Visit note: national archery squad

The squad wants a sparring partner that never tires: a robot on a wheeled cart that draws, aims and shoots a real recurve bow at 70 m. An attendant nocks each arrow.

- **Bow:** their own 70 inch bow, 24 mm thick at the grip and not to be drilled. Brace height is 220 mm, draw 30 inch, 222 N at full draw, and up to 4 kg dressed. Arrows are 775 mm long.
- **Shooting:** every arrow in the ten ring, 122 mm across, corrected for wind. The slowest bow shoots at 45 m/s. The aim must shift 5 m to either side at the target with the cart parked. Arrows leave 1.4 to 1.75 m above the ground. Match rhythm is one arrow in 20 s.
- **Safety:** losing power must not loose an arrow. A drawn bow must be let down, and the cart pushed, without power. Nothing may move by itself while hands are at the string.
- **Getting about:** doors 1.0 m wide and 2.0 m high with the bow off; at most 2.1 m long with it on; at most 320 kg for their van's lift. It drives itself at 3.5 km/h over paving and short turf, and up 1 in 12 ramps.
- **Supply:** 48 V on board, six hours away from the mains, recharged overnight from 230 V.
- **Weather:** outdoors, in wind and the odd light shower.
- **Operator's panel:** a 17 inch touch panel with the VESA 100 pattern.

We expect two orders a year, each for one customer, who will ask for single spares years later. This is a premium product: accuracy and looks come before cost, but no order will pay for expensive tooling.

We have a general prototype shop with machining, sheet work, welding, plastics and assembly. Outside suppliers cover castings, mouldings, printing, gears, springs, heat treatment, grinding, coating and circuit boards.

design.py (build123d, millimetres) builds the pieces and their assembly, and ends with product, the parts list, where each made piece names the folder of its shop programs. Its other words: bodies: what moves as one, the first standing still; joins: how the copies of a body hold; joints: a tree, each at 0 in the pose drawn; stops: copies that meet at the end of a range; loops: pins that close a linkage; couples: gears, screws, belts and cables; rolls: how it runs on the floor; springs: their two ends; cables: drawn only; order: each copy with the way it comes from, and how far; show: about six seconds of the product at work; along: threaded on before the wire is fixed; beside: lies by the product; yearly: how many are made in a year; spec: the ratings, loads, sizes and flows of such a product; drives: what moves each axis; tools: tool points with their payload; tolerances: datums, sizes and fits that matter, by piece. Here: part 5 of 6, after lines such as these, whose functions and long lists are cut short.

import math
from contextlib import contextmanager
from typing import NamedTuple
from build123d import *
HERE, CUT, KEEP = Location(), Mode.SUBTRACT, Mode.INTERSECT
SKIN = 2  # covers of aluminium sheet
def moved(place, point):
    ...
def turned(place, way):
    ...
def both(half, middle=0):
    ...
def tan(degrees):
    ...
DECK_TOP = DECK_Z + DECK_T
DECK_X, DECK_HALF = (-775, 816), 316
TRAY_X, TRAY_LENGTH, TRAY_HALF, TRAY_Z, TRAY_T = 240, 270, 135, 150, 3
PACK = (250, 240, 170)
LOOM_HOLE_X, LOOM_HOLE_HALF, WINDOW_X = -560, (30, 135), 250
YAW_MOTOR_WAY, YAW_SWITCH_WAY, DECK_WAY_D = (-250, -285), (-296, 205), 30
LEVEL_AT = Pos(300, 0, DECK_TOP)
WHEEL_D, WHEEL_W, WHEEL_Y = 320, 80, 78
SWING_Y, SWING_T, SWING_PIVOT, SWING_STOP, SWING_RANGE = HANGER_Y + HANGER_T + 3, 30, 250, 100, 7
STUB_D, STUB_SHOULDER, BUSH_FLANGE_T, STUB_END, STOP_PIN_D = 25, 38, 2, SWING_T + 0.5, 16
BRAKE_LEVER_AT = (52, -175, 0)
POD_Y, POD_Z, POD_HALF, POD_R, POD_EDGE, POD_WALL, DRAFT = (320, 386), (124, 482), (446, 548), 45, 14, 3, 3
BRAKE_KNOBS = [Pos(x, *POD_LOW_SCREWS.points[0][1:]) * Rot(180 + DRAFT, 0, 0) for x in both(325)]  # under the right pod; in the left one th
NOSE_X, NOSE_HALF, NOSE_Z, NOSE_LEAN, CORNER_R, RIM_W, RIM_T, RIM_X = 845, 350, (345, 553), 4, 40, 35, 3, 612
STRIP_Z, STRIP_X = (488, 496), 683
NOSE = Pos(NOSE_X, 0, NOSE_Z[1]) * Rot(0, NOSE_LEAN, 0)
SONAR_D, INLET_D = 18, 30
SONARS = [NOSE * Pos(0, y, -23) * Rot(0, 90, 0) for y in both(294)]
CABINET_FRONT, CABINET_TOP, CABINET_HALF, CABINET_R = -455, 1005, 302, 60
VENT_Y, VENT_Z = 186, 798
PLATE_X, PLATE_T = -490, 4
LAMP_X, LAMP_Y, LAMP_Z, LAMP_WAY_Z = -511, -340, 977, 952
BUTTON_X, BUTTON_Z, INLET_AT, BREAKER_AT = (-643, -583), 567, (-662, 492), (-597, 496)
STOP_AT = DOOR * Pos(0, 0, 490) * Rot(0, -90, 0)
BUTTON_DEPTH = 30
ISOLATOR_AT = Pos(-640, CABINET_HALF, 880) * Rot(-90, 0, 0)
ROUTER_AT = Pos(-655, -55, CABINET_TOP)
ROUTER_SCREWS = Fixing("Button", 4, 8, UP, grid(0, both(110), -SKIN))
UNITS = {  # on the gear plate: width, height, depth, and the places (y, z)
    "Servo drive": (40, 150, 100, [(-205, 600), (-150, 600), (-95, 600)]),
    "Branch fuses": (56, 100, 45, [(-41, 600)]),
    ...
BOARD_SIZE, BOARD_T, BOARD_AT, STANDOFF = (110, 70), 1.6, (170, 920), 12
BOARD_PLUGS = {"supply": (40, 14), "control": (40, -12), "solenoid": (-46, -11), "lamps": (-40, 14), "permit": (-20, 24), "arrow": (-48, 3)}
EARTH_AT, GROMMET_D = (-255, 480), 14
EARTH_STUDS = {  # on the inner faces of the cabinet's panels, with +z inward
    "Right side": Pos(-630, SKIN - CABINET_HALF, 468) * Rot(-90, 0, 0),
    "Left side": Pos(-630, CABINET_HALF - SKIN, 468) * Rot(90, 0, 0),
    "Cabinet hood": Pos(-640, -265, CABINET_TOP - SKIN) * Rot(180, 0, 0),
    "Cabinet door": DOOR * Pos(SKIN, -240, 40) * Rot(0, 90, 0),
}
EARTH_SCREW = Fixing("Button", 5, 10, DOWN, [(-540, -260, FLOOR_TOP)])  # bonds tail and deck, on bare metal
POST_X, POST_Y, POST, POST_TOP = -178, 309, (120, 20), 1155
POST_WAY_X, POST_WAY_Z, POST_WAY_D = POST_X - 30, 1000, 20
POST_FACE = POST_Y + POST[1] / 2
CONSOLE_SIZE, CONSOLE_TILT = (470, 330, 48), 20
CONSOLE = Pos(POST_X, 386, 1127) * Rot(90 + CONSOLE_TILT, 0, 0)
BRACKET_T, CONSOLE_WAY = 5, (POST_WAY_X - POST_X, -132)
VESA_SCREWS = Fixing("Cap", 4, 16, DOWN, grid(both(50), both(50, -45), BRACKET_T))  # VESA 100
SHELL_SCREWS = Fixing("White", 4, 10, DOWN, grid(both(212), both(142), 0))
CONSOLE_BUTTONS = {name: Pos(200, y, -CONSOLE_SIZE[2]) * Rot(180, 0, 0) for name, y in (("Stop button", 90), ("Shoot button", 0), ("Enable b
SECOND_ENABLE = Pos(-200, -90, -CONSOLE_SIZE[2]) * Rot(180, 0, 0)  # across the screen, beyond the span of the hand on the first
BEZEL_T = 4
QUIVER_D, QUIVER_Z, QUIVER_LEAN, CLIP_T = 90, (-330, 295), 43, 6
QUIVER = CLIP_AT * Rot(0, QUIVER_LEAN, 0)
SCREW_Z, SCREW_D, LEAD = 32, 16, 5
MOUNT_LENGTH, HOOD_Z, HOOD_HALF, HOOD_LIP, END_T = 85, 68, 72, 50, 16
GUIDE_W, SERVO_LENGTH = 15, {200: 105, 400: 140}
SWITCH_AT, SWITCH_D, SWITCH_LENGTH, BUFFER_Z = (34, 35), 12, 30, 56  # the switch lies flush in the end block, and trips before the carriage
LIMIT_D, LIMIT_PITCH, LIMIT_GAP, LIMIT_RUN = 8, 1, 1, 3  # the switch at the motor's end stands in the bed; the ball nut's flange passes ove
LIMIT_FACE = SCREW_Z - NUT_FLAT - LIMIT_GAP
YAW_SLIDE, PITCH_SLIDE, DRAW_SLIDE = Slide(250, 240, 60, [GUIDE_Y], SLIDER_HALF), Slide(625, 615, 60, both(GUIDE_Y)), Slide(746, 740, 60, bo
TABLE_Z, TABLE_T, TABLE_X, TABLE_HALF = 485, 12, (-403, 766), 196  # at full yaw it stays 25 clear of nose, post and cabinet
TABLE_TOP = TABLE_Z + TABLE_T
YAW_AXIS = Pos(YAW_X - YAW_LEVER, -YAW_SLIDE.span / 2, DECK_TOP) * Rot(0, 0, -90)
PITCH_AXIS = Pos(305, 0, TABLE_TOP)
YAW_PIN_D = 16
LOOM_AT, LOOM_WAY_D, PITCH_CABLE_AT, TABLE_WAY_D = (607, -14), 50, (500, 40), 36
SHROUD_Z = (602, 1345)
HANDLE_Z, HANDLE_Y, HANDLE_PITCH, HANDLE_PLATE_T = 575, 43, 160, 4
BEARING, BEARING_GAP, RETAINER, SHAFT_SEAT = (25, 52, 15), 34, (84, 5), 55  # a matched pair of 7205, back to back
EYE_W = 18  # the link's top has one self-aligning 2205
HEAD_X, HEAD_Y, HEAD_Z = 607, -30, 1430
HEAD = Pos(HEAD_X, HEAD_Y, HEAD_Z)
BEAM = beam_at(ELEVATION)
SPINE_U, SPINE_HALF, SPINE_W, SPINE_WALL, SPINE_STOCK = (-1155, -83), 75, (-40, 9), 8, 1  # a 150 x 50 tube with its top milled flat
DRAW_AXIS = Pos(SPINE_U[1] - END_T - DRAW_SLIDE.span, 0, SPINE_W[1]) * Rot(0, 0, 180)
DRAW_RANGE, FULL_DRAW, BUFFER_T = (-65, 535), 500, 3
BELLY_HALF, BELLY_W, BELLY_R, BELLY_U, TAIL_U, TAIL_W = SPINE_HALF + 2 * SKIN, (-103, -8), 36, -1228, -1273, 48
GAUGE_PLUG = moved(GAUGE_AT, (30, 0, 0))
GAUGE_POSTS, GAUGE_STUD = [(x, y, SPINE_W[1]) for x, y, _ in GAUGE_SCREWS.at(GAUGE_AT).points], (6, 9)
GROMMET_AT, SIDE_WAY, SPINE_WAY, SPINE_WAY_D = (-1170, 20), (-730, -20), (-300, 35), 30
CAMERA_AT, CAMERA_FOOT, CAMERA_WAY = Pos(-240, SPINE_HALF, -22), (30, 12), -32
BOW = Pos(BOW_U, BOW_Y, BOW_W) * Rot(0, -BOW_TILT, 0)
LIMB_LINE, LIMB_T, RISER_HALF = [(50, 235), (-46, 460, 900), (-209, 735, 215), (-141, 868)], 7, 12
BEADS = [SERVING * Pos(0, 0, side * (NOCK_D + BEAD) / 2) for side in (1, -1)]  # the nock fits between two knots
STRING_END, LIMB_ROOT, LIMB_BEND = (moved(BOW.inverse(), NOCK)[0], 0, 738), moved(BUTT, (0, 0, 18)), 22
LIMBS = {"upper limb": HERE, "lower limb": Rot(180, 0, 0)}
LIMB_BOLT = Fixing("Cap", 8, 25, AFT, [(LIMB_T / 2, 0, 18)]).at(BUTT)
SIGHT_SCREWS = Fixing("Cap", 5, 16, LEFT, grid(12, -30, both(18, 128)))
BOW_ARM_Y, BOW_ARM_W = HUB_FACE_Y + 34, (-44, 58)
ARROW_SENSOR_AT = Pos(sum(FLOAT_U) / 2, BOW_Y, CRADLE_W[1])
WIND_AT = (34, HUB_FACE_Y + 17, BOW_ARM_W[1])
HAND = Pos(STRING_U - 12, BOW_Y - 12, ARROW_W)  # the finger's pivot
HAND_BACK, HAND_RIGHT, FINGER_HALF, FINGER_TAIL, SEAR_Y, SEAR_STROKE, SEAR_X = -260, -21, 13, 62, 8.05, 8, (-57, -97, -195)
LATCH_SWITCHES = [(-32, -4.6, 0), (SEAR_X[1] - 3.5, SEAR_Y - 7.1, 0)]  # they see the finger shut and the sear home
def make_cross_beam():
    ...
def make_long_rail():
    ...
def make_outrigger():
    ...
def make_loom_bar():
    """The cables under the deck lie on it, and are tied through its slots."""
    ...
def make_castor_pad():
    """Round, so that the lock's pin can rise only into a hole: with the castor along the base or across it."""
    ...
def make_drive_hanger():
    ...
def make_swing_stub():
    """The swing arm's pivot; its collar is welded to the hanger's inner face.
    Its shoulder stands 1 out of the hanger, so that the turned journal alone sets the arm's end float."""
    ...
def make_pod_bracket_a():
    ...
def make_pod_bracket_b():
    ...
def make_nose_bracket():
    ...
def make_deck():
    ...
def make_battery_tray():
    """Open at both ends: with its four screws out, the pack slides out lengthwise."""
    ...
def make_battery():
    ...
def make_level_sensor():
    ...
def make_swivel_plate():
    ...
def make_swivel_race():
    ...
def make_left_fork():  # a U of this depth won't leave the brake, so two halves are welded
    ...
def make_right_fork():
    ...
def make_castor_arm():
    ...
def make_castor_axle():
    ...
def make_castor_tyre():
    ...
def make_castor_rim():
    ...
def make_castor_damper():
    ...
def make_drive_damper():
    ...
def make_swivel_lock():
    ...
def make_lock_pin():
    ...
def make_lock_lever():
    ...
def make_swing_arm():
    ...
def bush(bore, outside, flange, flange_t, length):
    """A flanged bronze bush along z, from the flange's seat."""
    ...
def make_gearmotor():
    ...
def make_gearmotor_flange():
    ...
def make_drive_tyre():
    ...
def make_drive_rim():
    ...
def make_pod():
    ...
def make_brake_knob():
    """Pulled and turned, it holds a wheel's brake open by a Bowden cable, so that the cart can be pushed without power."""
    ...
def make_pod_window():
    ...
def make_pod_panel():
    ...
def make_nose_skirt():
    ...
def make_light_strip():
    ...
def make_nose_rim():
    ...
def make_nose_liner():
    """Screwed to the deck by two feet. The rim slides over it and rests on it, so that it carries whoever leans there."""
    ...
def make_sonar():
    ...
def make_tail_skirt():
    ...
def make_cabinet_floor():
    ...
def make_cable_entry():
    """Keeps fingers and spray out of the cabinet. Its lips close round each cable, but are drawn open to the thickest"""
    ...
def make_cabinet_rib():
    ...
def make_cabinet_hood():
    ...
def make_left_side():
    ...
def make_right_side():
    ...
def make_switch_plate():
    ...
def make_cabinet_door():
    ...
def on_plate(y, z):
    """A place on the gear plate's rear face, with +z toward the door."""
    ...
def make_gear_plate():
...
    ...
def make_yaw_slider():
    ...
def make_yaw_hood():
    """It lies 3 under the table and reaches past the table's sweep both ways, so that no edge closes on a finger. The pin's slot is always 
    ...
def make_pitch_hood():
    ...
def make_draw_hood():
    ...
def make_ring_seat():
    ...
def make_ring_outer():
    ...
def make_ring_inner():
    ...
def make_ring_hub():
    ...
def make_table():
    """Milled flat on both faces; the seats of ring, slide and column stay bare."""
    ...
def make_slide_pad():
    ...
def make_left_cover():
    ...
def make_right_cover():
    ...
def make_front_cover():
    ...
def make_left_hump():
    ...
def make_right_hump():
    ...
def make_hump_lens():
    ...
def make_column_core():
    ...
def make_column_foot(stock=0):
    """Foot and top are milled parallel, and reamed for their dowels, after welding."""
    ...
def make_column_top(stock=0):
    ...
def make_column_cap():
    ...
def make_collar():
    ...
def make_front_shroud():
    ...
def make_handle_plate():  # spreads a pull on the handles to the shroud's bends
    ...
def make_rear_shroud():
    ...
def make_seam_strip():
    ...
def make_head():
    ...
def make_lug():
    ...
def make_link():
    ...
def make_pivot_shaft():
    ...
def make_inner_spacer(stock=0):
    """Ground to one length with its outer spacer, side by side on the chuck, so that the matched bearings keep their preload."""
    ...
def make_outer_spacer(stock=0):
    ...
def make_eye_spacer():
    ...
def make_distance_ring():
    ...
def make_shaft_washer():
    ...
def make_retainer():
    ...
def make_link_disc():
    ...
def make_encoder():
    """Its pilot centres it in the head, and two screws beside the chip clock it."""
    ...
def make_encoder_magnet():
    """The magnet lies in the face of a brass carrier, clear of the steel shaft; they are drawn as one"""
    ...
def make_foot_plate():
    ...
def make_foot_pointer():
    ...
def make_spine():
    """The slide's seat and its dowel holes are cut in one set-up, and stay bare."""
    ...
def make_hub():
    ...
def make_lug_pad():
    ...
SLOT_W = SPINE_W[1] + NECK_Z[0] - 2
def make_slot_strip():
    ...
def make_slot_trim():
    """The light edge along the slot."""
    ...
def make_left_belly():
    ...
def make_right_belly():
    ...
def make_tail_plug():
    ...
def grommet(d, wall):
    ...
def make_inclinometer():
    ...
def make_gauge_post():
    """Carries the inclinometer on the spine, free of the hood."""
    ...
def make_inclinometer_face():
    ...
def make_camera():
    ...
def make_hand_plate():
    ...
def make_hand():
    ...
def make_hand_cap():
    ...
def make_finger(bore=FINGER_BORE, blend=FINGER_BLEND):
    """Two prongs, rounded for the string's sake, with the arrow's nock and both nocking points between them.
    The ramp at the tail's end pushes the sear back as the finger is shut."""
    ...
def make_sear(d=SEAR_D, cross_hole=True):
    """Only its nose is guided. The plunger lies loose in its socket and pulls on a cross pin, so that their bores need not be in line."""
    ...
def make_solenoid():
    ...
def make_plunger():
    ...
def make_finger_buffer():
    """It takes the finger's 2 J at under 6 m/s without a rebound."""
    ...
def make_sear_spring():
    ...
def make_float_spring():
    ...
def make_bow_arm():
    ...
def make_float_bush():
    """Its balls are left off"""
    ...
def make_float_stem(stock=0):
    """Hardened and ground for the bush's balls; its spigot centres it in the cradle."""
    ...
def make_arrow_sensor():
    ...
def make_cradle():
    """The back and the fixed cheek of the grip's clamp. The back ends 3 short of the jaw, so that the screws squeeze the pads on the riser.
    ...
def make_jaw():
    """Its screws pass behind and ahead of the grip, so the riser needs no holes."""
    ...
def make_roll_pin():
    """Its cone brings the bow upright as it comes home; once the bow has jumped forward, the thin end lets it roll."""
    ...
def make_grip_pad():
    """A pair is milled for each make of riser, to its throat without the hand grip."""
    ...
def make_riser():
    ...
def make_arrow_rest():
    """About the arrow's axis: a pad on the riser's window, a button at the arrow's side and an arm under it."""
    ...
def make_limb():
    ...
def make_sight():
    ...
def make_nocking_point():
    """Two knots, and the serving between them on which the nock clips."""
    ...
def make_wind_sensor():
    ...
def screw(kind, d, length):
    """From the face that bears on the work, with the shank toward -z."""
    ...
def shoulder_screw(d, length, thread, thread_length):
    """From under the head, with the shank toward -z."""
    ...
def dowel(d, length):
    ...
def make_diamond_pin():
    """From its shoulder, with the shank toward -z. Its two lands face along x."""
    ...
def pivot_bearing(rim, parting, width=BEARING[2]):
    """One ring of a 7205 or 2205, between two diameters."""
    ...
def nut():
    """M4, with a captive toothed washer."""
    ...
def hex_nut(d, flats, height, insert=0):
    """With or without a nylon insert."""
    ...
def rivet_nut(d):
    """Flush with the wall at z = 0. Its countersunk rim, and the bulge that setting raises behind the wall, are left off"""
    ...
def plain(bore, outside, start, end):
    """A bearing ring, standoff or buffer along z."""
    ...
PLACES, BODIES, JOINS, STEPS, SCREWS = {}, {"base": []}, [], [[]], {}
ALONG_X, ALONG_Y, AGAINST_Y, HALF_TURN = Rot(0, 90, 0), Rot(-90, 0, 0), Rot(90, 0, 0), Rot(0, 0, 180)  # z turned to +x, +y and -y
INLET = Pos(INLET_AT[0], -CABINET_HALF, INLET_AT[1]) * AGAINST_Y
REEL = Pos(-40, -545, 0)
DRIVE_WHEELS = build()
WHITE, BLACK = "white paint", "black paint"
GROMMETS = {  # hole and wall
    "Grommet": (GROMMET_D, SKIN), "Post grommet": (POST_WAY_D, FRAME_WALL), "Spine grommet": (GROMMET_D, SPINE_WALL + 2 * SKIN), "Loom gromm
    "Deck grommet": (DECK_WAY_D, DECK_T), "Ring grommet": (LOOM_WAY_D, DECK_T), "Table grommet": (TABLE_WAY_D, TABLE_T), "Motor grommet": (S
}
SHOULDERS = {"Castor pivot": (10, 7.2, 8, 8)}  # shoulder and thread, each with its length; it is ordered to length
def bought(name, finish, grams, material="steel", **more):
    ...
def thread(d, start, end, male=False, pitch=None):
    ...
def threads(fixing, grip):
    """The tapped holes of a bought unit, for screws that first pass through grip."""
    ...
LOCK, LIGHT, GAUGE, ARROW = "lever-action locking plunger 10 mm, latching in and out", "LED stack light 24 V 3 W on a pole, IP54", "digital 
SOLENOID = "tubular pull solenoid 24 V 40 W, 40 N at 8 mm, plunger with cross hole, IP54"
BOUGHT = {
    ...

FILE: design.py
    "Mains inlet": bought("round mains inlet 230 V 16 A with earth, M30 x 1, IP65, with terminal boot", "black plastic", 30, "PA6", threads=[thread(INLET_D, (0, 0, 0), (0, 0, -29), True, 1)]),
    "Mains plug": bought("mains connector 230 V 16 A", "black rubber", 50, "PVC"),
    "Mains reel": bought("extension reel 230 V with a 30 mA residual-current breaker, in its case", "black plastic", 2500, "PP"),
    "Breaker": bought("push-in rocker circuit breaker 230 V 10 A, IP65, with terminal boot", "grey plastic", 30, "PA6"),
    "Stack light": bought(LIGHT, "light grey plastic", 350, "ABS", threads=[thread(16, (0, 0, 0), (0, 0, -16), True, 1.5)]),
    **{f"{name} tier": bought(LIGHT, f"{colour} plastic", 30, "PC") for name, colour in (("Green", "#1c8a50"), ("Amber", "#e0a020"), ("Red", "#c0281e"))},
    "Router": bought("outdoor radio router 24 V with rod aerial and base gasket", "#202226 plastic", 700, "ASA", threads=threads(ROUTER_SCREWS, SKIN)),
    "Light strip": bought("flexible LED strip 24 V 6 W in smoked silicone", "black rubber", 70, "silicone"),
    "Sonar": bought("flush ultrasonic parking sensor M18 x 1, 24 V, 20 deep, with a side lead and plug", "black plastic", 20, "PA6", threads=[thread(SONAR_D, (0, 0, 0), (0, 0, -19), True, 1)]),
    "Post plug": bought("ribbed tube plug 120 x 20", "white plastic", 15, "HDPE"),
    "Quiver plug": bought("ribbed tube plug 90 round", "white plastic", 25, "HDPE"),
    "Touch screen": bought("touch panel 17 inch, 24 V 25 W, VESA 100, with four 22 mm holes for buttons", "black glass", 4200, "aluminium", threads=threads(VESA_SCREWS, BRACKET_T + POD_WALL) + threads(SHELL_SCREWS, POD_WALL)),
    "Arrow": bought(ARROW, "black plastic", 20, "carbon fibre"),
    "Fletching": bought(ARROW, "yellow plastic", 2, "PET"),
    **{name: bought(f"rubber grommet for a {d} mm hole in a {wall} mm wall", "black rubber", 2, "rubber") for name, (d, wall) in GROMMETS.items()},
    "Cable entry": bought("rubber cable entry grommet with sealing lips, for a 270 x 60 hole in a 3 mm wall", "black rubber", 60, "rubber"),
    "Camera": bought("sighting camera 24 V with lens and dowelled bracket", "#6a5a5c paint", 200, "aluminium"),
    "Inclinometer": bought(GAUGE, "#e08a40 plastic", 450, "ABS"),
    "Inclinometer face": bought(GAUGE, "black plastic", 20, "PC"),
    "Solenoid": bought(SOLENOID, BLACK, 750, threads=[thread(16, (HAND_BACK, 0, 0), (HAND_BACK + 20, 0, 0), True, 1.5)]),
    "Plunger": bought(SOLENOID, "steel", 50),
    "Wind sensor": bought("ultrasonic wind speed and direction sensor 24 V, M12 stem", "black plastic", 100, "ABS", threads=[thread(12, (0, 0, 0), (0, 0, -12), True)]),
    "Riser": bought("recurve riser 25 inch, ILF", "#1c2c78 paint", 1300, "aluminium", threads=threads(LIMB_BOLT, LIMB_T) + threads(LIMB_BOLT.at(Rot(180, 0, 0)), LIMB_T) + threads(SIGHT_SCREWS, 10)),
    "Arrow rest": bought("self-adhesive arrow rest with side button", "black plastic", 4, "PA6"),
    "Limb": bought("recurve limb, ILF long, 44 lb", "#9a9ca4 paint", 210, "carbon fibre"),
    "Nocking point": bought("nocking point of serving thread with an upper and a lower knot, tied on the bow string", "black plastic", 0.2, "twine"),
    "Sight": bought("target sight with extension bar", BLACK, 230, "aluminium"),
}
for name in ("Level sensor", "Latch switch", "Home switch", "Limit switch", "Arrow sensor", "Pivot encoder", "Sonar", "Wind sensor", "Camera", "Light strip",
             "Touch screen", "Key switch", "Reset button", "Stop button", "Enable button", "Shoot button"):  # they stand in the spray
    BOUGHT[name]["bought"] += ", IP54"
PLANNED = {
    "Gauge post": [thread(GAUGE_STUD[0], (0, 0, -1.5), (0, 0, -GAUGE_STUD[1]), True)],
    "Spine": [thread(GAUGE_STUD[0], post, moved(Pos(0, 0, SPINE_STOCK - SPINE_WALL), post)) for post in GAUGE_POSTS],
}
STANDARDS = {"Cap": "ISO4762 M", "Button": "ISO7380 M", "White": "ISO7380 M", "Flat": "ISO10642 M", "Tapping": "TAPPING "}


# ---------------------------------------------------------------- cables
# Supply rails
#   230 V 2 A: reel, cord, inlet, 10 A breaker, charger. The earth core goes to the gear plate's stud, and from there to each panel and the deck.
#   48 V, 42 Ah, 50 A rated and 116 A for 3 s: two packs, each with a 40 A fuse at its socket and 2 x 6 mm2; then, in single cores of 16 mm2, isolator,
#     63 A fuse, two contactors in series and the branch fuses: 32 A and 2 x 4 mm2 to the wheel drive, 16 A and 2 x 1.5 mm2 to each servo drive.
#     Charger and converter have a 10 A branch each, ahead of the contactors.
#   24 V 10 A: converter, turned on by the key switch, and the logic fuses: 5 A computer (2 x 0.75 mm2), 3 A release board, 1 A safety relay, 1 A fans.
#     Console, router and sensors hang on current-limited outputs of the computer.
# Drivers and inputs; every cable but the single cores carries its own return
#   Wheel motors (10 A rated, 25 A peak), their brakes and encoders: wheel drive, one 12 mm hybrid cable with 1.5 mm2 phases each.
#   Pitch servo (10 A, 30 A peak), brake and encoder: a servo drive and the same cable. Yaw and draw servos (6 A, 18 A peak): a drive and a 9 mm cable with 0.75 mm2 each.
#   Home and limit switches: the two end-of-travel inputs of their servo drive, 3 mm cables. All drives hang on the computer's field bus.
#   Solenoid (1.7 A) and stack light: outputs of the release board, which the computer commands.
#   Latch switches (in series, in the solenoid's 6 mm cable) and arrow sensor: inputs of the release board. Without all three there is no draw.
#   Head encoder, inclinometer, tilt sensor, wind sensor, camera, sonars, light strip: computer, 3 and 4 mm cables with 24 V.
#   Both stop buttons (door and console) and reset: safety relay. Two of its contacts feed the contactor coils, and the brakes fall in when these drop.
#   Enabling buttons: safety relay, and from there, by a chained cable of five thin cores, the drives' safe torque off.
#     The first alone frees the wheel drive, both together the servo drives instead. Nothing moves unless they are held, so the bow is loaded with all drives dead.
#   A shot takes four switches in series: the relay's third contact, which closes while both enabling buttons are held, the shoot button, the arrow sensor's transistor and the board's own.
#   A drawn bow is let down by the draw servo, or without power by the let-down lever, but not all the way: the hand crank for the rest is still missing.
# Each cable ends in a keyed plug or a lug, and from the deck to the spine the loom runs in a braided sleeve; these and the ties are left off
CABLES = []
RISE_Z, LOOM_Z, UNDER_Z = 470, 385, 328  # under the gear plate's units, under the deck, under the frame


def run(body, d, *corners, frame=HERE):
    """Points and directions along straights that are joined by bends of three diameters' radius and more."""
    points = [Vector(moved(frame, c)) for c in corners]
    ways = [(b - a).normalized() for a, b in zip(points, points[1:])]
    marks = [(points[0], ways[0])]
    for corner, before, after in zip(points[1:], ways, ways[1:]):
        reach = 3.3 * d * tan(before.get_angle(after) / 2)
        marks += [(corner - before * reach, before), (corner + after * reach, after)] * (reach > 0.1)
    return [[body, moved(HERE, p), turned(HERE, way)] for p, way in marks + [(points[-1], ways[-1])]]


def cable(d, *legs, finish="black rubber"):
    """A cable through its legs, each (body, corners) or (body, corners, frame); it hangs free from one leg to the next."""
    CABLES.append({"d": d, "finish": finish, "through": [mark for body, corners, *frame in legs for mark in run(body, d, *corners, frame=frame[0] if frame else HERE)]})


def terminal(name, k=0, aside=0, up=0):
    """A point on a unit's terminal strip."""
    _, height, depth, places = UNITS[name]
    return moved(on_plate(*places[k]), (-aside, 15 - height / 2 + up, depth + 10))


def board_plug(name):
    return moved(on_plate(*BOARD_AT), (*BOARD_PLUGS[name], STANDOFF - PLATE_T + BOARD_T + 7))


def out(start, x):
    """From a terminal straight back to the plane x."""
    return [start, (x, *start[1:])]


def patch(d, start, end, x):
    cable(d, ("base", out(start, x) + out(end, x)[::-1]))


def down(start, x, y, z=LOOM_Z):
    """From a terminal, by way of the plane x, through the cabinet's floor to the lane (y, z)."""
    return [*out(start, x), (x, y, RISE_Z), (LOOM_HOLE_X, y, RISE_Z), (LOOM_HOLE_X, y, z)]

def to_limit(slide, frame):
    """The last bend of a cable, and its rise into a limit switch."""
    return [moved(frame, slide.limit_at(LIMIT_FACE - SWITCH_LENGTH - below)) for below in (11, 0)]


def wire_cabinet():
    inlet, breaker = moved(INLET, (0, 0, -30)), (BREAKER_AT[0], 38 - CABINET_HALF, BREAKER_AT[1])
    plug, reel = moved(INLET, (0, 0, 46)), moved(REEL, (-185, 0, 24))
    cable(9, ("base", [plug, (plug[0], -400, plug[2]), (plug[0] + 40, -410, 290), (-440, -450, 90), (-330, reel[1], reel[2]), reel]))
    cable(7, ("base", [inlet, (inlet[0], -230, inlet[2]), (breaker[0], -230, breaker[2] - 8), (breaker[0], breaker[1], breaker[2] - 8)]))
    charger = terminal("Charger", 0, -25)
    cable(7, ("base", [(*breaker[:2], breaker[2] + 8), (breaker[0], charger[1] - 60, breaker[2] + 8), (-640, charger[1] - 45, charger[2] - 5), (-640, *charger[1:]), charger]))
    stud = moved(on_plate(*EARTH_AT), (0, 0, 12 - PLATE_T))
    cable(3, ("base", [(*inlet[:2], inlet[2] - 9), (inlet[0], stud[1], inlet[2] - 9), (inlet[0] + 30, stud[1], 460), (-560, stud[1], 460), (-540, *stud[1:]), stud]), finish="green plastic")
    right, left, top, door = (moved(place, (0, 0, 12 - SKIN)) for place in EARTH_STUDS.values())
    deck = moved(Pos(0, 0, 3), EARTH_SCREW.points[0])
    for way in ([(-522, *stud[1:]), (-540, -275, right[2]), (right[0], -275, right[2]), right], [(-525, *stud[1:]), (-525, -230, 435), (-525, 255, 435), (left[0], 255, left[2]), left],
                [(-560, top[1], 490), (-560, top[1], 940), (*top[:2], 960), top], [(-535, door[1], 475), (-570, *door[1:]), door], [(*deck[:2], stud[2]), deck]):
        cable(3, ("base", [stud, *way]), finish="green plastic")
    patch(7, terminal("Charger", 0, 25), terminal("Fuse holder", 0, 22, -5), -690)
    for aside_, x in ((22, 6), (10, -6)):
        source, pole = terminal("Fuse holder", 0, aside_, 5), moved(ISOLATOR_AT, (x, 0, -45))
        cable(9, ("base", [*out(source, pole[0]), (pole[0], pole[1] - 40, pole[2]), pole]))
    patch(9, terminal("Fuse holder", 0, -3, 5), terminal("Contactor", 0, -12), -665)
    patch(9, terminal("Contactor", 0, 0), terminal("Contactor", 1, 12), -610)
    patch(9, terminal("Contactor", 1, -12), terminal("Branch fuses", 0, -17, 5), -680)
    patch(9, terminal("Fuse holder", 0, 3, -4), terminal("Branch fuses", 0, 0, 5), -692)  # the return
    patch(10, terminal("Branch fuses", 0, 17, 4), terminal("Wheel drive", 0, -10), -600)
    for k in range(3):
        patch(7, terminal("Branch fuses", 0, 8 - 12 * k, -6), terminal("Servo drive", k, -9, 6), -632 - 9 * (2 - k))
        patch(4, terminal("Computer", 0, -88 + 6 * k), terminal("Servo drive", k, -1, 6), -650)
    patch(4, terminal("Computer", 0, 30), terminal("Wheel drive", 0, 8, 6), -620)
    torque_off = [terminal("Safety relay", 0, 0, -3), *(terminal("Servo drive", k, 9, 6) for k in range(3)), terminal("Wheel drive", 0, -50, 6)]
    for k, (start, end) in enumerate(zip(torque_off, torque_off[1:])):
        patch(3, start, end, -616 if k else -626)
    patch(6, terminal("Fuse holder", 0, -18, 6), terminal("Converter", 0, 8), -570)
    patch(6, terminal("Converter", 0, -2), terminal("Logic fuses", 0, -9, 6), -584)
    patch(5, terminal("Logic fuses", 0, -9, -1), terminal("Computer", 0, -24), -600)
    patch(4, terminal("Logic fuses", 0, 0, 6), terminal("Safety relay", 0, 4, -6), -655)
    patch(5, terminal("Logic fuses", 0, 9, 6), board_plug("supply"), -590)
    patch(4, terminal("Computer", 0, 88), board_plug("control"), -600)
    for k in range(2):
        patch(3, terminal("Safety relay", 0, -4, 6 - 6 * k), terminal("Contactor", k, 2 - 14 * (k - 1), -7), -630 - 6 * k)
    stop, relay = moved(STOP_AT, (0, 0, -BUTTON_DEPTH)), terminal("Safety relay", 0, 4, 6)
    cable(4, ("base", [stop, moved(STOP_AT, (0, 0, -62)), (-690, *relay[1:]), relay]))
    patch(5, terminal("Safety relay", 0, 4, 0), board_plug("permit"), -645)
    for x, end in zip(BUTTON_X, (terminal("Converter", 0, -12, 6), terminal("Safety relay", 0, -4, -6))):
        y = BUTTON_DEPTH - SKIN - CABINET_HALF
        cable(4, ("base", [(x, y, BUTTON_Z), (x, y + 16, BUTTON_Z), (x, y + 16, 800), (-700, *end[1:]), end]))
    for sign in both(1):
        x, y, z = PLATE_X - PLATE_T - 12, sign * (VENT_Y - 74), VENT_Z - 40
        source = terminal("Logic fuses", 0, 3 * sign + 3, -6)
        cable(3, ("base", [*out(source, -610), (-610, y, z), (x, y, z), (x, sign * (VENT_Y - 60), z)]))
    source = terminal("Computer", 0, -55)
    cable(5, ("base", [*out(source, ROUTER_AT.position.X), moved(ROUTER_AT, (0, 0, 0))]))
    source = board_plug("lamps")
    cable(4, ("base", [*out(source, -545), (-545, source[1], 985), (-545, -235, 985), (LAMP_X, -262, LAMP_WAY_Z), (LAMP_X, LAMP_Y, LAMP_WAY_Z), (LAMP_X, LAMP_Y, LAMP_Z - 11)]))


def wire_base():
    for x, y, aside_ in zip(both(TRAY_X), (2, 14), (-24, -11)):
        socket = (x - PACK[0] / 2 + 30, y, TRAY_Z + TRAY_T + PACK[2] + 16)
        cable(11, ("base", [*down(terminal("Fuse holder", 0, aside_, -4), -705, y), (socket[0], y, LOOM_Z), socket]))
    for side, sign in (("right", -1), ("left", 1)):
        y, top = sign * 60, WHEEL_D / 2 + 54
        cable(12, ("base", [*down(terminal("Wheel drive", 0, 52 if sign > 0 else -25, -4), -675, y), (-60, y, LOOM_Z), (30, y, LOOM_Z - 20)]), (f"{side} swing arm", [(0, y, top + 20), (0, y, top)]))
        knob, lever = HALF_TURN * BRAKE_KNOBS[sign < 0], Rot(0, 0, 90 - sign * 90) * Pos(0, SWING_Y, WHEEL_D / 2) * Pos(*BRAKE_LEVER_AT)
        x, y, z = moved(knob, (0, 0, -50))
        cable(5, ("base", [moved(knob, (0, 0, -16)), (x, y, z), (x, -150, z), (sign * 88, -150, z), (sign * 88, -120, z)]), (f"{side} swing arm", [(10, 0, 0), (0, 0, 0)], lever))  # Bowden cable
    socket = moved(YAW_AXIS, (MOUNT_LENGTH + SERVO_LENGTH[200] - 30, 42, SCREW_Z))
    cable(9, ("base", [*down(terminal("Servo drive", 0, -9, -4), -665, -124, UNDER_Z), (-450, -124, UNDER_Z), (-450, socket[1], UNDER_Z), (*YAW_MOTOR_WAY, UNDER_Z), (*YAW_MOTOR_WAY, socket[2]), socket]))
    switch = moved(YAW_AXIS, (-SWITCH_LENGTH - YAW_SLIDE.span, *SWITCH_AT))
    cable(3, ("base", [*down(terminal("Servo drive", 0, 3, -6), -625, 112, UNDER_Z), (-440, 112, UNDER_Z), (-440, YAW_SWITCH_WAY[1], UNDER_Z), (*YAW_SWITCH_WAY, UNDER_Z), (*YAW_SWITCH_WAY, switch[2]), switch]))
    bend, switch = to_limit(YAW_SLIDE, YAW_AXIS)
    cable(3, ("base", [*down(terminal("Servo drive", 0, 10, -6), -620, bend[1]), bend, switch]))
    socket, (x, y) = moved(PITCH_AXIS, (MOUNT_LENGTH + SERVO_LENGTH[400] - 30, 36, SCREW_Z - 10)), PITCH_CABLE_AT
    cable(12, ("base", [*down(terminal("Servo drive", 1, -9, -4), -675, y - 3), (380, y - 3, LOOM_Z), (440, y - 3, LOOM_Z - 20), (x, y - 3, LOOM_Z - 20), (x, y - 3, DECK_TOP + 6)]), ("table", [(*socket[:2], TABLE_Z), socket]))
    switch, y, z = moved(PITCH_AXIS, (-SWITCH_LENGTH - PITCH_SLIDE.span, *SWITCH_AT)), y + 8, TABLE_TOP + 3
    cable(3, ("base", [*down(terminal("Servo drive", 1, 3, -6), -630, y), (x, y, LOOM_Z), (x, y, DECK_TOP + 6)]),
          ("table", [(x, y, TABLE_Z), (x, y, z + 10), (x - 10, 79, z + 2), (x - 50, 79, z), (-375, 79, z), (-375, *switch[1:]), switch]))
    (bend, switch), x, y = to_limit(PITCH_SLIDE, PITCH_AXIS), x - 7, y - 3
    cable(3, ("base", [*down(terminal("Servo drive", 1, 10, -6), -622, y), (x, y, LOOM_Z), (x, y, DECK_TOP + 6)]), ("table", [(x - 30, y, bend[2]), bend, switch]))
    x, y, z = moved(LEVEL_AT, (0, 20, 14))
    cable(4, ("base", [*down(terminal("Computer", 0, 62), -640, 90), (WINDOW_X - 30, 90, LOOM_Z), (WINDOW_X - 30, 90, z), (x, 90, z), (x, y, z)]))
    (u, v), y, behind = CONSOLE_WAY, POST_Y - 4, 22 - CONSOLE_SIZE[2]
    buttons = sorted((place.position for place in CONSOLE_BUTTONS.values()), key=lambda p: p.Y)
    to_screen = [(u - 3, v, 30), (u - 3, v, BEZEL_T - CONSOLE_SIZE[2])]
    to_buttons = [(u + 3, v, 30), (u + 3, v, behind), (buttons[0].X, v, behind), (buttons[0].X, buttons[0].Y - 9.5, behind)]
    for source, plane, lane, side, way in ((terminal("Computer", 0, 78), -650, 126, -3, to_screen), (terminal("Safety relay", 0, 0, 3), -715, 119, 3, to_buttons)):
        x = POST_WAY_X + side
        cable(6, ("base", [*down(source, plane, lane, UNDER_Z), (side - 460, lane, UNDER_Z), (side - 460, y, UNDER_Z - side), (x, y, UNDER_Z - side), (x, y, POST_WAY_Z + 2), (x, POST_FACE + 30, POST_WAY_Z + 2), *(moved(CONSOLE, p) for p in way)]))
    for low, high in zip(buttons, buttons[1:]):
        cable(5, ("base", [(low.X, low.Y + 9.5, behind), (high.X, high.Y - 9.5, behind)], CONSOLE))
    near, far = buttons[-1], SECOND_ENABLE.position
    cable(5, ("base", [(near.X, near.Y + 9.5, behind), (near.X, 144, behind), (far.X, 144, behind), (far.X, far.Y + 9.5, behind)], CONSOLE))  # over the screen
    ends = [moved(s, (8, 0, -14)) for s in SONARS] + [moved(NOSE, (-SKIN - 3, 100, STRIP_Z[0] + 4 - NOSE_Z[1]))]
    for end, y, aside_ in zip(ends, (-100, 104, 98), (-68, 70, 54)):
        x, z = DECK_X[1] + 5, UNDER_Z
        last = [(x, end[1], end[2] - 40), (end[0], end[1], end[2] - 20), end] if end is not ends[2] else [(x + 2, *end[1:]), end]
        cable(3, ("base", [*down(terminal("Computer", 0, aside_, 6), -660, y), (560, y, LOOM_Z), (600, y, z), (x, y, z), (x, y, z + 50), *last]))


def wire_beam():
    def loom(d, source, plane, lane, x, y, w, *onward):
        """Under the deck, up through ring and column, round the head pivot and aft under the spine."""
        bend = Pos(HEAD_X, 0, HEAD_Z + w)
        cable(d, ("base", [*down(source, plane, lane), (520, lane, LOOM_Z), (x, y, LOOM_Z), (x, y, DECK_TOP)]),
              ("table", [(x, y, 700), (x, y, bend.position.Z), (x - 3.4 * d - 1, y, bend.position.Z)]), *onward)

    (u, side), low, inside = SPINE_WAY, -75, sum(SPINE_W) / 2
    into_spine = lambda y, lane, du: [(-150, y, low), (-200, y, low), (u + du, lane, low), (u + du, lane, inside)]
    socket = moved(DRAW_AXIS, (MOUNT_LENGTH + SERVO_LENGTH[200] - 30, 36, SCREW_Z - 10))
    loom(9, terminal("Servo drive", 2, -9, -4), -685, -34, 598, -20, -72, ("beam", [*into_spine(-20, -side - 1, 0), (socket[0], socket[1], inside), socket], BEAM))
    hand = Pos(HAND_BACK - 120, SEAR_Y, 0)
    loom(6, board_plug("solenoid"), -680, -12, 598, -8, -72,
         ("beam", [*into_spine(8, side, 0), (SIDE_WAY[0], side, inside), (SIDE_WAY[0], side + 25, SIDE_WAY[1]), (SIDE_WAY[0], 125, SIDE_WAY[1]), (SIDE_WAY[0] - 40, 125, SIDE_WAY[1])], BEAM),
         ("carriage", [(-20, 0, 0), (0, 0, 0)], BEAM * HAND * hand))
    for (x, y, _), end in zip(LATCH_SWITCHES, (HAND_BACK - 105, HAND_BACK - 95)):
        cable(3, ("carriage", [(x, y - 30, 0), (x, y - 44, 0), (x - 25, y - 44, 32), (end + 25, SEAR_Y + y, 36), (end, SEAR_Y, 36), (end, SEAR_Y, 19)], BEAM * HAND))
    x, y, w = moved(ARROW_SENSOR_AT, (0, -24, 2.5))
    lane = BOW_ARM_Y + 4
    loom(3, board_plug("arrow"), -620, 24, 614, -4, -79, ("beam", [(-84, 12, -64), (-84, lane, -64), (-60, lane, 50), (80, lane, 50), (118, lane, w), (x, lane, w), (x, y, w)], BEAM))
    (x, w), slot_w = GROMMET_AT, SLOT_W + 5.5
    loom(4, terminal("Computer", 0, -44), -645, -24, 607, -22, -80,
         ("beam", [*into_spine(-30, -side - 9, 0), (-1000, -side - 9, inside), (-1120, -55, inside), (x, -55, inside), (x, -55, w), (x, -BELLY_HALF - 20, w), (x + 32, -BELLY_HALF - 14, w), (GAUGE_PLUG[0], -BELLY_HALF - 14, slot_w), (*GAUGE_PLUG[:2], slot_w), GAUGE_PLUG], BEAM))
    camera = moved(CAMERA_AT, (0, 5, CAMERA_WAY))
    loom(4, terminal("Computer", 0, -10), -645, -18, 607, -16, -80, ("beam", [(-150, 16, low), (-200, 16, low), (camera[0], 45, camera[2]), camera], BEAM))
    switch, y = moved(DRAW_AXIS, (-SWITCH_LENGTH - DRAW_SLIDE.span, *SWITCH_AT)), -BELLY_HALF - 12
    loom(3, terminal("Servo drive", 2, 3, -6), -635, -28, 616, -22, -79, ("beam", [(-90, -40, -60), (-76, -50, -50), (-68, -60, -20), (-68, -60, switch[2] + 25), (-56, switch[1], switch[2] + 22), (-56, *switch[1:]), switch], BEAM))
    loom(3, terminal("Servo drive", 2, 10, -6), -625, -46, 613, -17, -79, ("beam", [*into_spine(-12, 8 - side, 0), *to_limit(DRAW_SLIDE, DRAW_AXIS)], BEAM))
    x, y, w = WIND_AT[0] - 23, WIND_AT[1], WIND_AT[2] + 22
    loom(4, terminal("Computer", 0, 2), -645, -6, 607, -9, -80, ("beam", [(-78, 20, -58), (-78, y, -58), (-66, y, w), (x, y, w)], BEAM))
    x, y, z = HEAD.position
    loom_x, groove = 618, SHROUD_Z[1] + 4
    cable(3, ("base", [*down(terminal("Computer", 0, 14), -645, -42), (520, -42, LOOM_Z), (loom_x, -14, LOOM_Z), (loom_x, -14, DECK_TOP)]),
          ("table", [(loom_x, -14, 700), (loom_x, -14, 1100), (x, y - 40, 1250), (x, y - 40, groove), (x, y - 78, groove), (x, y - 78, z - 19)]))


def string_bow():
    upper, lower = ((limb, moved(BEAM * BOW * turn, STRING_END)) for limb, turn in LIMBS.items())
    high, low = (("nocking point", moved(BEAM * bead, (0, 0, 0))) for bead in BEADS)
    for start, end in ((upper, high), (high, low), (lower, low)):
        way = turned(HERE, (Vector(end[1]) - Vector(start[1])).normalized())
        CABLES.append({"d": 2, "finish": "white plastic", "through": [[*start, way], [*end, way]]})


wire_cabinet()
wire_base()
wire_beam()
string_bow()
cable(8, ("base", [(POST_X + POST[0] / 2, POST_FACE - 8, POST_TOP - 25), moved(QUIVER, (-34, -34, QUIVER_Z[1] - 25))]))  # the cord that stays the quiver


def copies(piece, shape):
    return [place * shape for place in PLACES[piece]]


def screws(piece):
    return copies(piece, screw(*SCREWS[piece]))


if __name__ == "__main__":
    assembly = Compound(children=[
        *copies("Long rail", make_long_rail()),  # Long rail
        *copies("Loom bar", make_loom_bar()),  # Loom bar
        *copies("Cross beam", make_cross_beam()),  # Cross beam
        *copies("Castor pad", make_castor_pad()),  # Castor pad
        *copies("Nose bracket", make_nose_bracket()),  # Nose bracket
        *copies("Drive hanger", make_drive_hanger()),  # Drive hanger
        *copies("Swing stub", make_swing_stub()),  # Swing stub
        *copies("Outrigger", make_outrigger()),  # Outrigger
        *copies("Pod bracket B", make_pod_bracket_b()),  # Pod bracket B
        *copies("Pod bracket A", make_pod_bracket_a()),  # Pod bracket A
        *copies("Rivet nut M6", rivet_nut(6)),  # Rivet nut M6
        *copies("Rivet nut M5", rivet_nut(5)),  # Rivet nut M5
        *copies("Deck", make_deck()),  # Deck
        *copies("Ring grommet", grommet(*GROMMETS["Ring grommet"])),  # Ring grommet
        *copies("Deck grommet", grommet(*GROMMETS["Deck grommet"])),  # Deck grommet
        *copies("Cabinet floor", make_cabinet_floor()),  # Cabinet floor
        *copies("Tail skirt", make_tail_skirt()),  # Tail skirt
        *copies("Cable entry", make_cable_entry()),  # Cable entry
        *copies("Cabinet rib", make_cabinet_rib()),  # Cabinet rib
        *copies("Swing arm", make_swing_arm()),  # Swing arm
        *copies("Swing stop", dowel(STOP_PIN_D, 40)),  # Swing stop
        *copies("Swing bush", bush(STUB_D, 32, 40, BUSH_FLANGE_T, SWING_T)),  # Swing bush
        *copies("Gearmotor", make_gearmotor()),  # Gearmotor
        *copies("Gearmotor flange", make_gearmotor_flange()),  # Gearmotor flange
        *copies("Shaft washer", make_shaft_washer()),  # Shaft washer
        *copies("Drive damper", make_drive_damper()),  # Drive damper
        *copies("Drive rim", make_drive_rim()),  # Drive rim
        *copies("Drive tyre", make_drive_tyre()),  # Drive tyre
        *copies("Swivel plate", make_swivel_plate()),  # Swivel plate
        *copies("Swivel race", make_swivel_race()),  # Swivel race
        *copies("Right fork", make_right_fork()),  # Right fork
        *copies("Left fork", make_left_fork()),  # Left fork
        *copies("Swivel lock", make_swivel_lock()),  # Swivel lock
        *copies("Lock pin", make_lock_pin()),  # Lock pin
        *copies("Lock lever", make_lock_lever()),  # Lock lever
        *copies("Castor rim", make_castor_rim()),  # Castor rim
        *copies("Castor tyre", make_castor_tyre()),  # Castor tyre
        *copies("Castor axle", make_castor_axle()),  # Castor axle
        *copies("Castor arm", make_castor_arm()),  # Castor arm
        *copies("Castor pivot", shoulder_screw(*SHOULDERS["Castor pivot"])),  # Castor pivot
        *copies("Castor damper", make_castor_damper()),  # Castor damper
        *copies("Damper nut", hex_nut(8, 13, 6.8, 2.4)),  # Damper nut
        *copies("Battery tray", make_battery_tray()),  # Battery tray
        *copies("Battery", make_battery()),  # Battery
        *copies("Level sensor", make_level_sensor()),  # Level sensor
        *copies("Dowel 4x8", dowel(4, 8)),  # Dowel 4x8
        *copies("Yaw rail", rail(YAW_SLIDE)),  # Yaw rail
        *copies("Guide block", make_guide_block()),  # Guide block
        *copies("Dowel 6x14", dowel(6, 14)),  # Dowel 6x14
        *copies("Diamond pin", make_diamond_pin()),  # Diamond pin
        *copies("Yaw ball screw", ball_screw(YAW_SLIDE.span)),  # Yaw ball screw
        *copies("Ball nut", make_ball_nut()),  # Ball nut
        *copies("Nut housing", make_nut_housing()),  # Nut housing
        *copies("Motor mount", make_motor_mount()),  # Motor mount
        *copies("Mount spindle", make_mount_spindle()),  # Mount spindle
        *copies("Buffer", plain(0, 10, -BUFFER_T, 0)),  # Buffer
        *copies("Coupling", make_coupling()),  # Coupling
        *copies("Servo 200 W", servo(SERVO_LENGTH[200])),  # Servo 200 W
        *copies("Servo 200 W shaft", make_servo_shaft()),  # Servo 200 W shaft
        *copies("End bearing outer", plain(15.2, 26, 0, 8)),  # End bearing outer
        *copies("End bearing inner", plain(10, 15.1, 0, 8)),  # End bearing inner
        *copies("End block", make_end_block()),  # End block
        *copies("Home switch", proximity_switch(SWITCH_D)),  # Home switch
        *copies("Home switch nut", hex_nut(SWITCH_D, 18, 6)),  # Home switch nut
        *copies("Limit switch", proximity_switch(LIMIT_D)),  # Limit switch
        *copies("Limit switch nut", hex_nut(LIMIT_D, 13, 4)),  # Limit switch nut
        *copies("Yaw slider", make_yaw_slider()),  # Yaw slider
        *copies("Yaw pin", dowel(YAW_PIN_D, 32)),  # Yaw pin
        *copies("Yaw hood", make_yaw_hood()),  # Yaw hood
        *copies("Ring seat", make_ring_seat()),  # Ring seat
        *copies("Yaw ring outer", make_ring_outer()),  # Yaw ring outer
        *copies("Yaw ring inner", make_ring_inner()),  # Yaw ring inner
        *copies("Ring hub", make_ring_hub()),  # Ring hub
        *copies("Table", make_table()),  # Table
        *copies("Table grommet", grommet(*GROMMETS["Table grommet"])),  # Table grommet
        *copies("Slide pad", make_slide_pad()),  # Slide pad
        *copies("Pitch rail", rail(PITCH_SLIDE)),  # Pitch rail
        *copies("Pitch ball screw", ball_screw(PITCH_SLIDE.span)),  # Pitch ball screw
        *copies("Servo 400 W", servo(SERVO_LENGTH[400])),  # Servo 400 W
        *copies("Servo 400 W shaft", make_servo_shaft()),  # Servo 400 W shaft
        *copies("Saddle", make_saddle()),  # Saddle
        *copies("Pitch hood", make_pitch_hood()),  # Pitch hood
        *copies("Foot plate", make_foot_plate()),  # Foot plate
        *copies("Foot pointer", make_foot_pointer()),  # Foot pointer
        *copies("Lug", make_lug()),  # Lug
        *copies("Gear plate", make_gear_plate()),  # Gear plate
        *copies("Standoff", plain(3, 4.2, 0, STANDOFF)),  # Standoff
        *copies("Earth stud", plain(0, 4, 0, 12)),  # Earth stud
        *copies("Earth nut", nut()),  # Earth nut
        *copies("Servo drive", unit("Servo drive")),  # Servo drive
        *copies("Branch fuses", unit("Branch fuses")),  # Branch fuses
        *copies("Wheel drive", unit("Wheel drive")),  # Wheel drive
        *copies("Charger", unit("Charger")),  # Charger
        *copies("Computer", unit("Computer")),  # Computer
        *copies("Contactor", unit("Contactor")),  # Contactor
        *copies("Safety relay", unit("Safety relay")),  # Safety relay
        *copies("Converter", unit("Converter")),  # Converter
        *copies("Fuse holder", unit("Fuse holder")),  # Fuse holder
        *copies("Logic fuses", unit("Logic fuses")),  # Logic fuses
        *copies("Fan", make_fan()),  # Fan
        *copies("Release board", make_board()),  # Release board
        *copies("Left side", make_left_side()),  # Left side
        *copies("Isolator", make_isolator()),  # Isolator
        *copies("Inlet nut", panel_nut(INLET_D)),  # Inlet nut
        *copies("Right side", make_right_side()),  # Right side
        *copies("Switch plate", make_switch_plate()),  # Switch plate
        *copies("Key switch", button(22, 12)),  # Key switch
        *copies("Switch nut", panel_nut(22)),  # Switch nut
        *copies("Reset button", button(22, 12)),  # Reset button
        *copies("Mains inlet", make_inlet()),  # Mains inlet
        *copies("Breaker", make_breaker()),  # Breaker
        *copies("Lamp bracket", make_lamp_bracket()),  # Lamp bracket
        *copies("Stack light", make_stack_light()),  # Stack light
        *copies("Green tier", make_lamp_tier()),  # Green tier
        *copies("Amber tier", make_lamp_tier()),  # Amber tier
        *copies("Red tier", make_lamp_tier()),  # Red tier
        *copies("Cabinet hood", make_cabinet_hood()),  # Cabinet hood
        *copies("Router", make_router()),  # Router
        *copies("Grab handle", handle(128, 32, 16, 5)),  # Grab handle
        *copies("Cabinet door", make_cabinet_door()),  # Cabinet door
        *copies("Stop button", button(40, 30)),  # Stop button
        *copies("Column core", make_column_core()),  # Column core
        *copies("Column foot", make_column_foot()),  # Column foot
        *copies("Column top", make_column_top()),  # Column top
        *copies("Front cover", make_front_cover()),  # Front cover
        *copies("Collar", make_collar()),  # Collar
        *copies("Dowel 6x28", dowel(6, 28)),  # Dowel 6x28
        *copies("Column cap", make_column_cap()),  # Column cap
        *copies("Head", make_head()),  # Head
        *copies("Pivot encoder", make_encoder()),  # Pivot encoder
        *copies("Pivot shaft", make_pivot_shaft()),  # Pivot shaft
        *copies("Encoder magnet", make_encoder_magnet()),  # Encoder magnet
        *copies("Pivot bearing outer", pivot_bearing(BEARING[1], 33.7)),  # Pivot bearing outer
        *copies("Pivot bearing inner", pivot_bearing(BEARING[0], 33.6)),  # Pivot bearing inner
        *copies("Inner spacer", make_inner_spacer()),  # Inner spacer
        *copies("Outer spacer", make_outer_spacer()),  # Outer spacer
        *copies("Distance ring", make_distance_ring()),  # Distance ring
        *copies("Retainer", make_retainer()),  # Retainer
        *copies("Rear shroud", make_rear_shroud()),  # Rear shroud
        *copies("Seam strip", make_seam_strip()),  # Seam strip
        *copies("Front shroud", make_front_shroud()),  # Front shroud
        *copies("Handle", handle(HANDLE_PITCH, 44, 16, 6)),  # Handle
        *copies("Handle plate", make_handle_plate()),  # Handle plate
        *copies("Spine", make_spine()),  # Spine
        *copies("Loom grommet", grommet(*GROMMETS["Loom grommet"])),  # Loom grommet
        *copies("Motor grommet", grommet(*GROMMETS["Motor grommet"])),  # Motor grommet
        *copies("Hub", make_hub()),  # Hub
        *copies("Lug pad", make_lug_pad()),  # Lug pad
        *copies("Draw rail", rail(DRAW_SLIDE)),  # Draw rail
        *copies("Draw ball screw", ball_screw(DRAW_SLIDE.span)),  # Draw ball screw
        *copies("Let-down lever", make_let_down_lever()),  # Let-down lever
        *copies("Gauge post", make_gauge_post()),  # Gauge post
        *copies("Slot strip", make_slot_strip()),  # Slot strip
        *copies("Slot trim", make_slot_trim()),  # Slot trim
        *copies("Right belly", make_right_belly()),  # Right belly
        *copies("Grommet", grommet(*GROMMETS["Grommet"])),  # Grommet
        *copies("Left belly", make_left_belly()),  # Left belly
        *copies("Camera", make_camera()),  # Camera
        *copies("Spine grommet", grommet(*GROMMETS["Spine grommet"])),  # Spine grommet
        *copies("Tail plug", make_tail_plug()),  # Tail plug
        *copies("Draw hood", make_draw_hood()),  # Draw hood
        *copies("Inclinometer", make_inclinometer()),  # Inclinometer
        *copies("Inclinometer face", make_inclinometer_face()),  # Inclinometer face
        *copies("Hand", make_hand()),  # Hand
        *copies("Finger pin", dowel(6, 40)),  # Finger pin
        *copies("Finger buffer", make_finger_buffer()),  # Finger buffer
        *copies("Buffer nut", hex_nut(10, 16, 5)),  # Buffer nut
        *copies("Latch switch", proximity_switch(5)),  # Latch switch
        *copies("Latch switch nut", hex_nut(5, 8, 2.5)),  # Latch switch nut
        *copies("Finger", make_finger()),  # Finger
        *copies("Sear", make_sear()),  # Sear
        *copies("Sear spring", make_sear_spring()),  # Sear spring
        *copies("Solenoid", make_solenoid()),  # Solenoid
        *copies("Plunger", make_plunger()),  # Plunger
        *copies("Sear pin", dowel(3, 12)),  # Sear pin
        *copies("Hand cap", make_hand_cap()),  # Hand cap
        *copies("Hand plate", make_hand_plate()),  # Hand plate
        *copies("Link", make_link()),  # Link
        *copies("Eye spacer", make_eye_spacer()),  # Eye spacer
        *copies("Eye bearing outer", pivot_bearing(BEARING[1], 33.7, EYE_W)),  # Eye bearing outer
        *copies("Eye bearing inner", pivot_bearing(BEARING[0], 33.6, EYE_W)),  # Eye bearing inner
        *copies("Link disc", make_link_disc()),  # Link disc
        *copies("Link plug", plain(0, 8, -12, 0)),  # Link plug
        *copies("Left cover", make_left_cover()),  # Left cover
        *copies("Left hump", make_left_hump()),  # Left hump
        *copies("Hump lens", make_hump_lens()),  # Hump lens
        *copies("Right cover", make_right_cover()),  # Right cover
        *copies("Right hump", make_right_hump()),  # Right hump

        *copies("Nose liner", make_nose_liner()),  # Nose liner
        *copies("Nose skirt", make_nose_skirt()),  # Nose skirt
        *copies("Nose rim", make_nose_rim()),  # Nose rim
        *copies("Light strip", make_light_strip()),  # Light strip
        *copies("Sonar", make_sonar()),  # Sonar
        *copies("Sonar nut", panel_nut(SONAR_D)),  # Sonar nut
        *copies("Post", make_post()),  # Post
        *copies("Post foot", make_post_foot()),  # Post foot
        *copies("Post plug", make_post_plug()),  # Post plug
        *copies("Post grommet", grommet(*GROMMETS["Post grommet"])),  # Post grommet
        *copies("Quiver tube", make_quiver_tube()),  # Quiver tube
        *copies("Quiver clip", make_quiver_clip()),  # Quiver clip
        *copies("Quiver cuff", make_quiver_cuff()),  # Quiver cuff
        *copies("Quiver foam", make_quiver_foam()),  # Quiver foam
        *copies("Quiver plug", make_quiver_plug()),  # Quiver plug
        *copies("Arrow", make_arrow()),  # Arrow
        *copies("Fletching", make_fletching()),  # Fletching
        *copies("Console shell", make_console_shell()),  # Console shell
        *copies("Touch screen", make_touch_screen()),  # Touch screen
        *copies("Shoot button", button(22, 12)),  # Shoot button
        *copies("Enable button", button(28, 14)),  # Enable button
        *copies("Console bracket", make_console_bracket()),  # Console bracket
        *copies("Pod", make_pod()),  # Pod
        *copies("Pod window", make_pod_window()),  # Pod window
        *copies("Pod panel", make_pod_panel()),  # Pod panel
        *copies("Brake knob", make_brake_knob()),  # Brake knob
        *copies("Knob nut", hex_nut(10, 16, 5)),  # Knob nut
        *copies("Bow arm", make_bow_arm()),  # Bow arm
        *copies("Wind sensor", make_wind_sensor()),  # Wind sensor
        *copies("Arrow sensor", make_arrow_sensor()),  # Arrow sensor
        *copies("Float bush", make_float_bush()),  # Float bush
        *copies("Float spring", make_float_spring()),  # Float spring
        *copies("Float stem", make_float_stem()),  # Float stem
        *copies("Cradle", make_cradle()),  # Cradle
        *copies("Roll pin", make_roll_pin()),  # Roll pin
        *copies("Grip pad", make_grip_pad()),  # Grip pad
        *copies("Riser", make_riser()),  # Riser
        *copies("Arrow rest", make_arrow_rest()),  # Arrow rest
        *copies("Sight", make_sight()),  # Sight
        *copies("Jaw", make_jaw()),  # Jaw
        *copies("Limb", make_limb()),  # Limb
        *copies("Nocking point", make_nocking_point()),  # Nocking point
        *copies("Mains plug", make_mains_plug()),  # Mains plug
        *copies("Mains reel", make_reel()),  # Mains reel
        *screws("Button screw M3x10"),  # Button screw M3x10
        *screws("Button screw M4x6"),  # Button screw M4x6
        *screws("Button screw M4x8"),  # Button screw M4x8
        *screws("Button screw M4x10"),  # Button screw M4x10
        *screws("Button screw M4x30"),  # Button screw M4x30
        *screws("Button screw M5x8"),  # Button screw M5x8
        *screws("Button screw M5x10"),  # Button screw M5x10
        *screws("Button screw M5x14"),  # Button screw M5x14
        *screws("Button screw M6x16"),  # Button screw M6x16
        *screws("Cap screw M3x6"),  # Cap screw M3x6
        *screws("Cap screw M4x10"),  # Cap screw M4x10
        *screws("Cap screw M4x12"),  # Cap screw M4x12
        *screws("Cap screw M4x16"),  # Cap screw M4x16
        *screws("Cap screw M4x20"),  # Cap screw M4x20
        *screws("Cap screw M5x8"),  # Cap screw M5x8
        *screws("Cap screw M5x10"),  # Cap screw M5x10
        *screws("Cap screw M5x16"),  # Cap screw M5x16
        *screws("Cap screw M5x20"),  # Cap screw M5x20
        *screws("Cap screw M5x25"),  # Cap screw M5x25
        *screws("Cap screw M5x70"),  # Cap screw M5x70
        *screws("Cap screw M6x10"),  # Cap screw M6x10
        *screws("Cap screw M6x16"),  # Cap screw M6x16
        *screws("Cap screw M6x18"),  # Cap screw M6x18
        *screws("Cap screw M6x30"),  # Cap screw M6x30
        *screws("Cap screw M6x35"),  # Cap screw M6x35
        *screws("Cap screw M6x60"),  # Cap screw M6x60
        *screws("Cap screw M8x14"),  # Cap screw M8x14
        *screws("Cap screw M8x20"),  # Cap screw M8x20
        *screws("Cap screw M8x25"),  # Cap screw M8x25
        *screws("Cap screw M8x30"),  # Cap screw M8x30
        *screws("Cap screw M8x40"),  # Cap screw M8x40
        *screws("Cap screw M8x50"),  # Cap screw M8x50
        *screws("Cap screw M8x80"),  # Cap screw M8x80
        *screws("Cap screw M8x110"),  # Cap screw M8x110
        *screws("Cap screw M10x25"),  # Cap screw M10x25
        *screws("Flat screw M4x12"),  # Flat screw M4x12
        *screws("Flat screw M4x14"),  # Flat screw M4x14
        *screws("Flat screw M5x25"),  # Flat screw M5x25
        *screws("Flat screw M6x20"),  # Flat screw M6x20
        *screws("Flat screw M6x25"),  # Flat screw M6x25
        *screws("Flat screw M8x25"),  # Flat screw M8x25
        *screws("Tapping screw 3.5x9.5"),  # Tapping screw 3.5x9.5
        *screws("White screw M3x10"),  # White screw M3x10
        *screws("White screw M4x10"),  # White screw M4x10
    ])
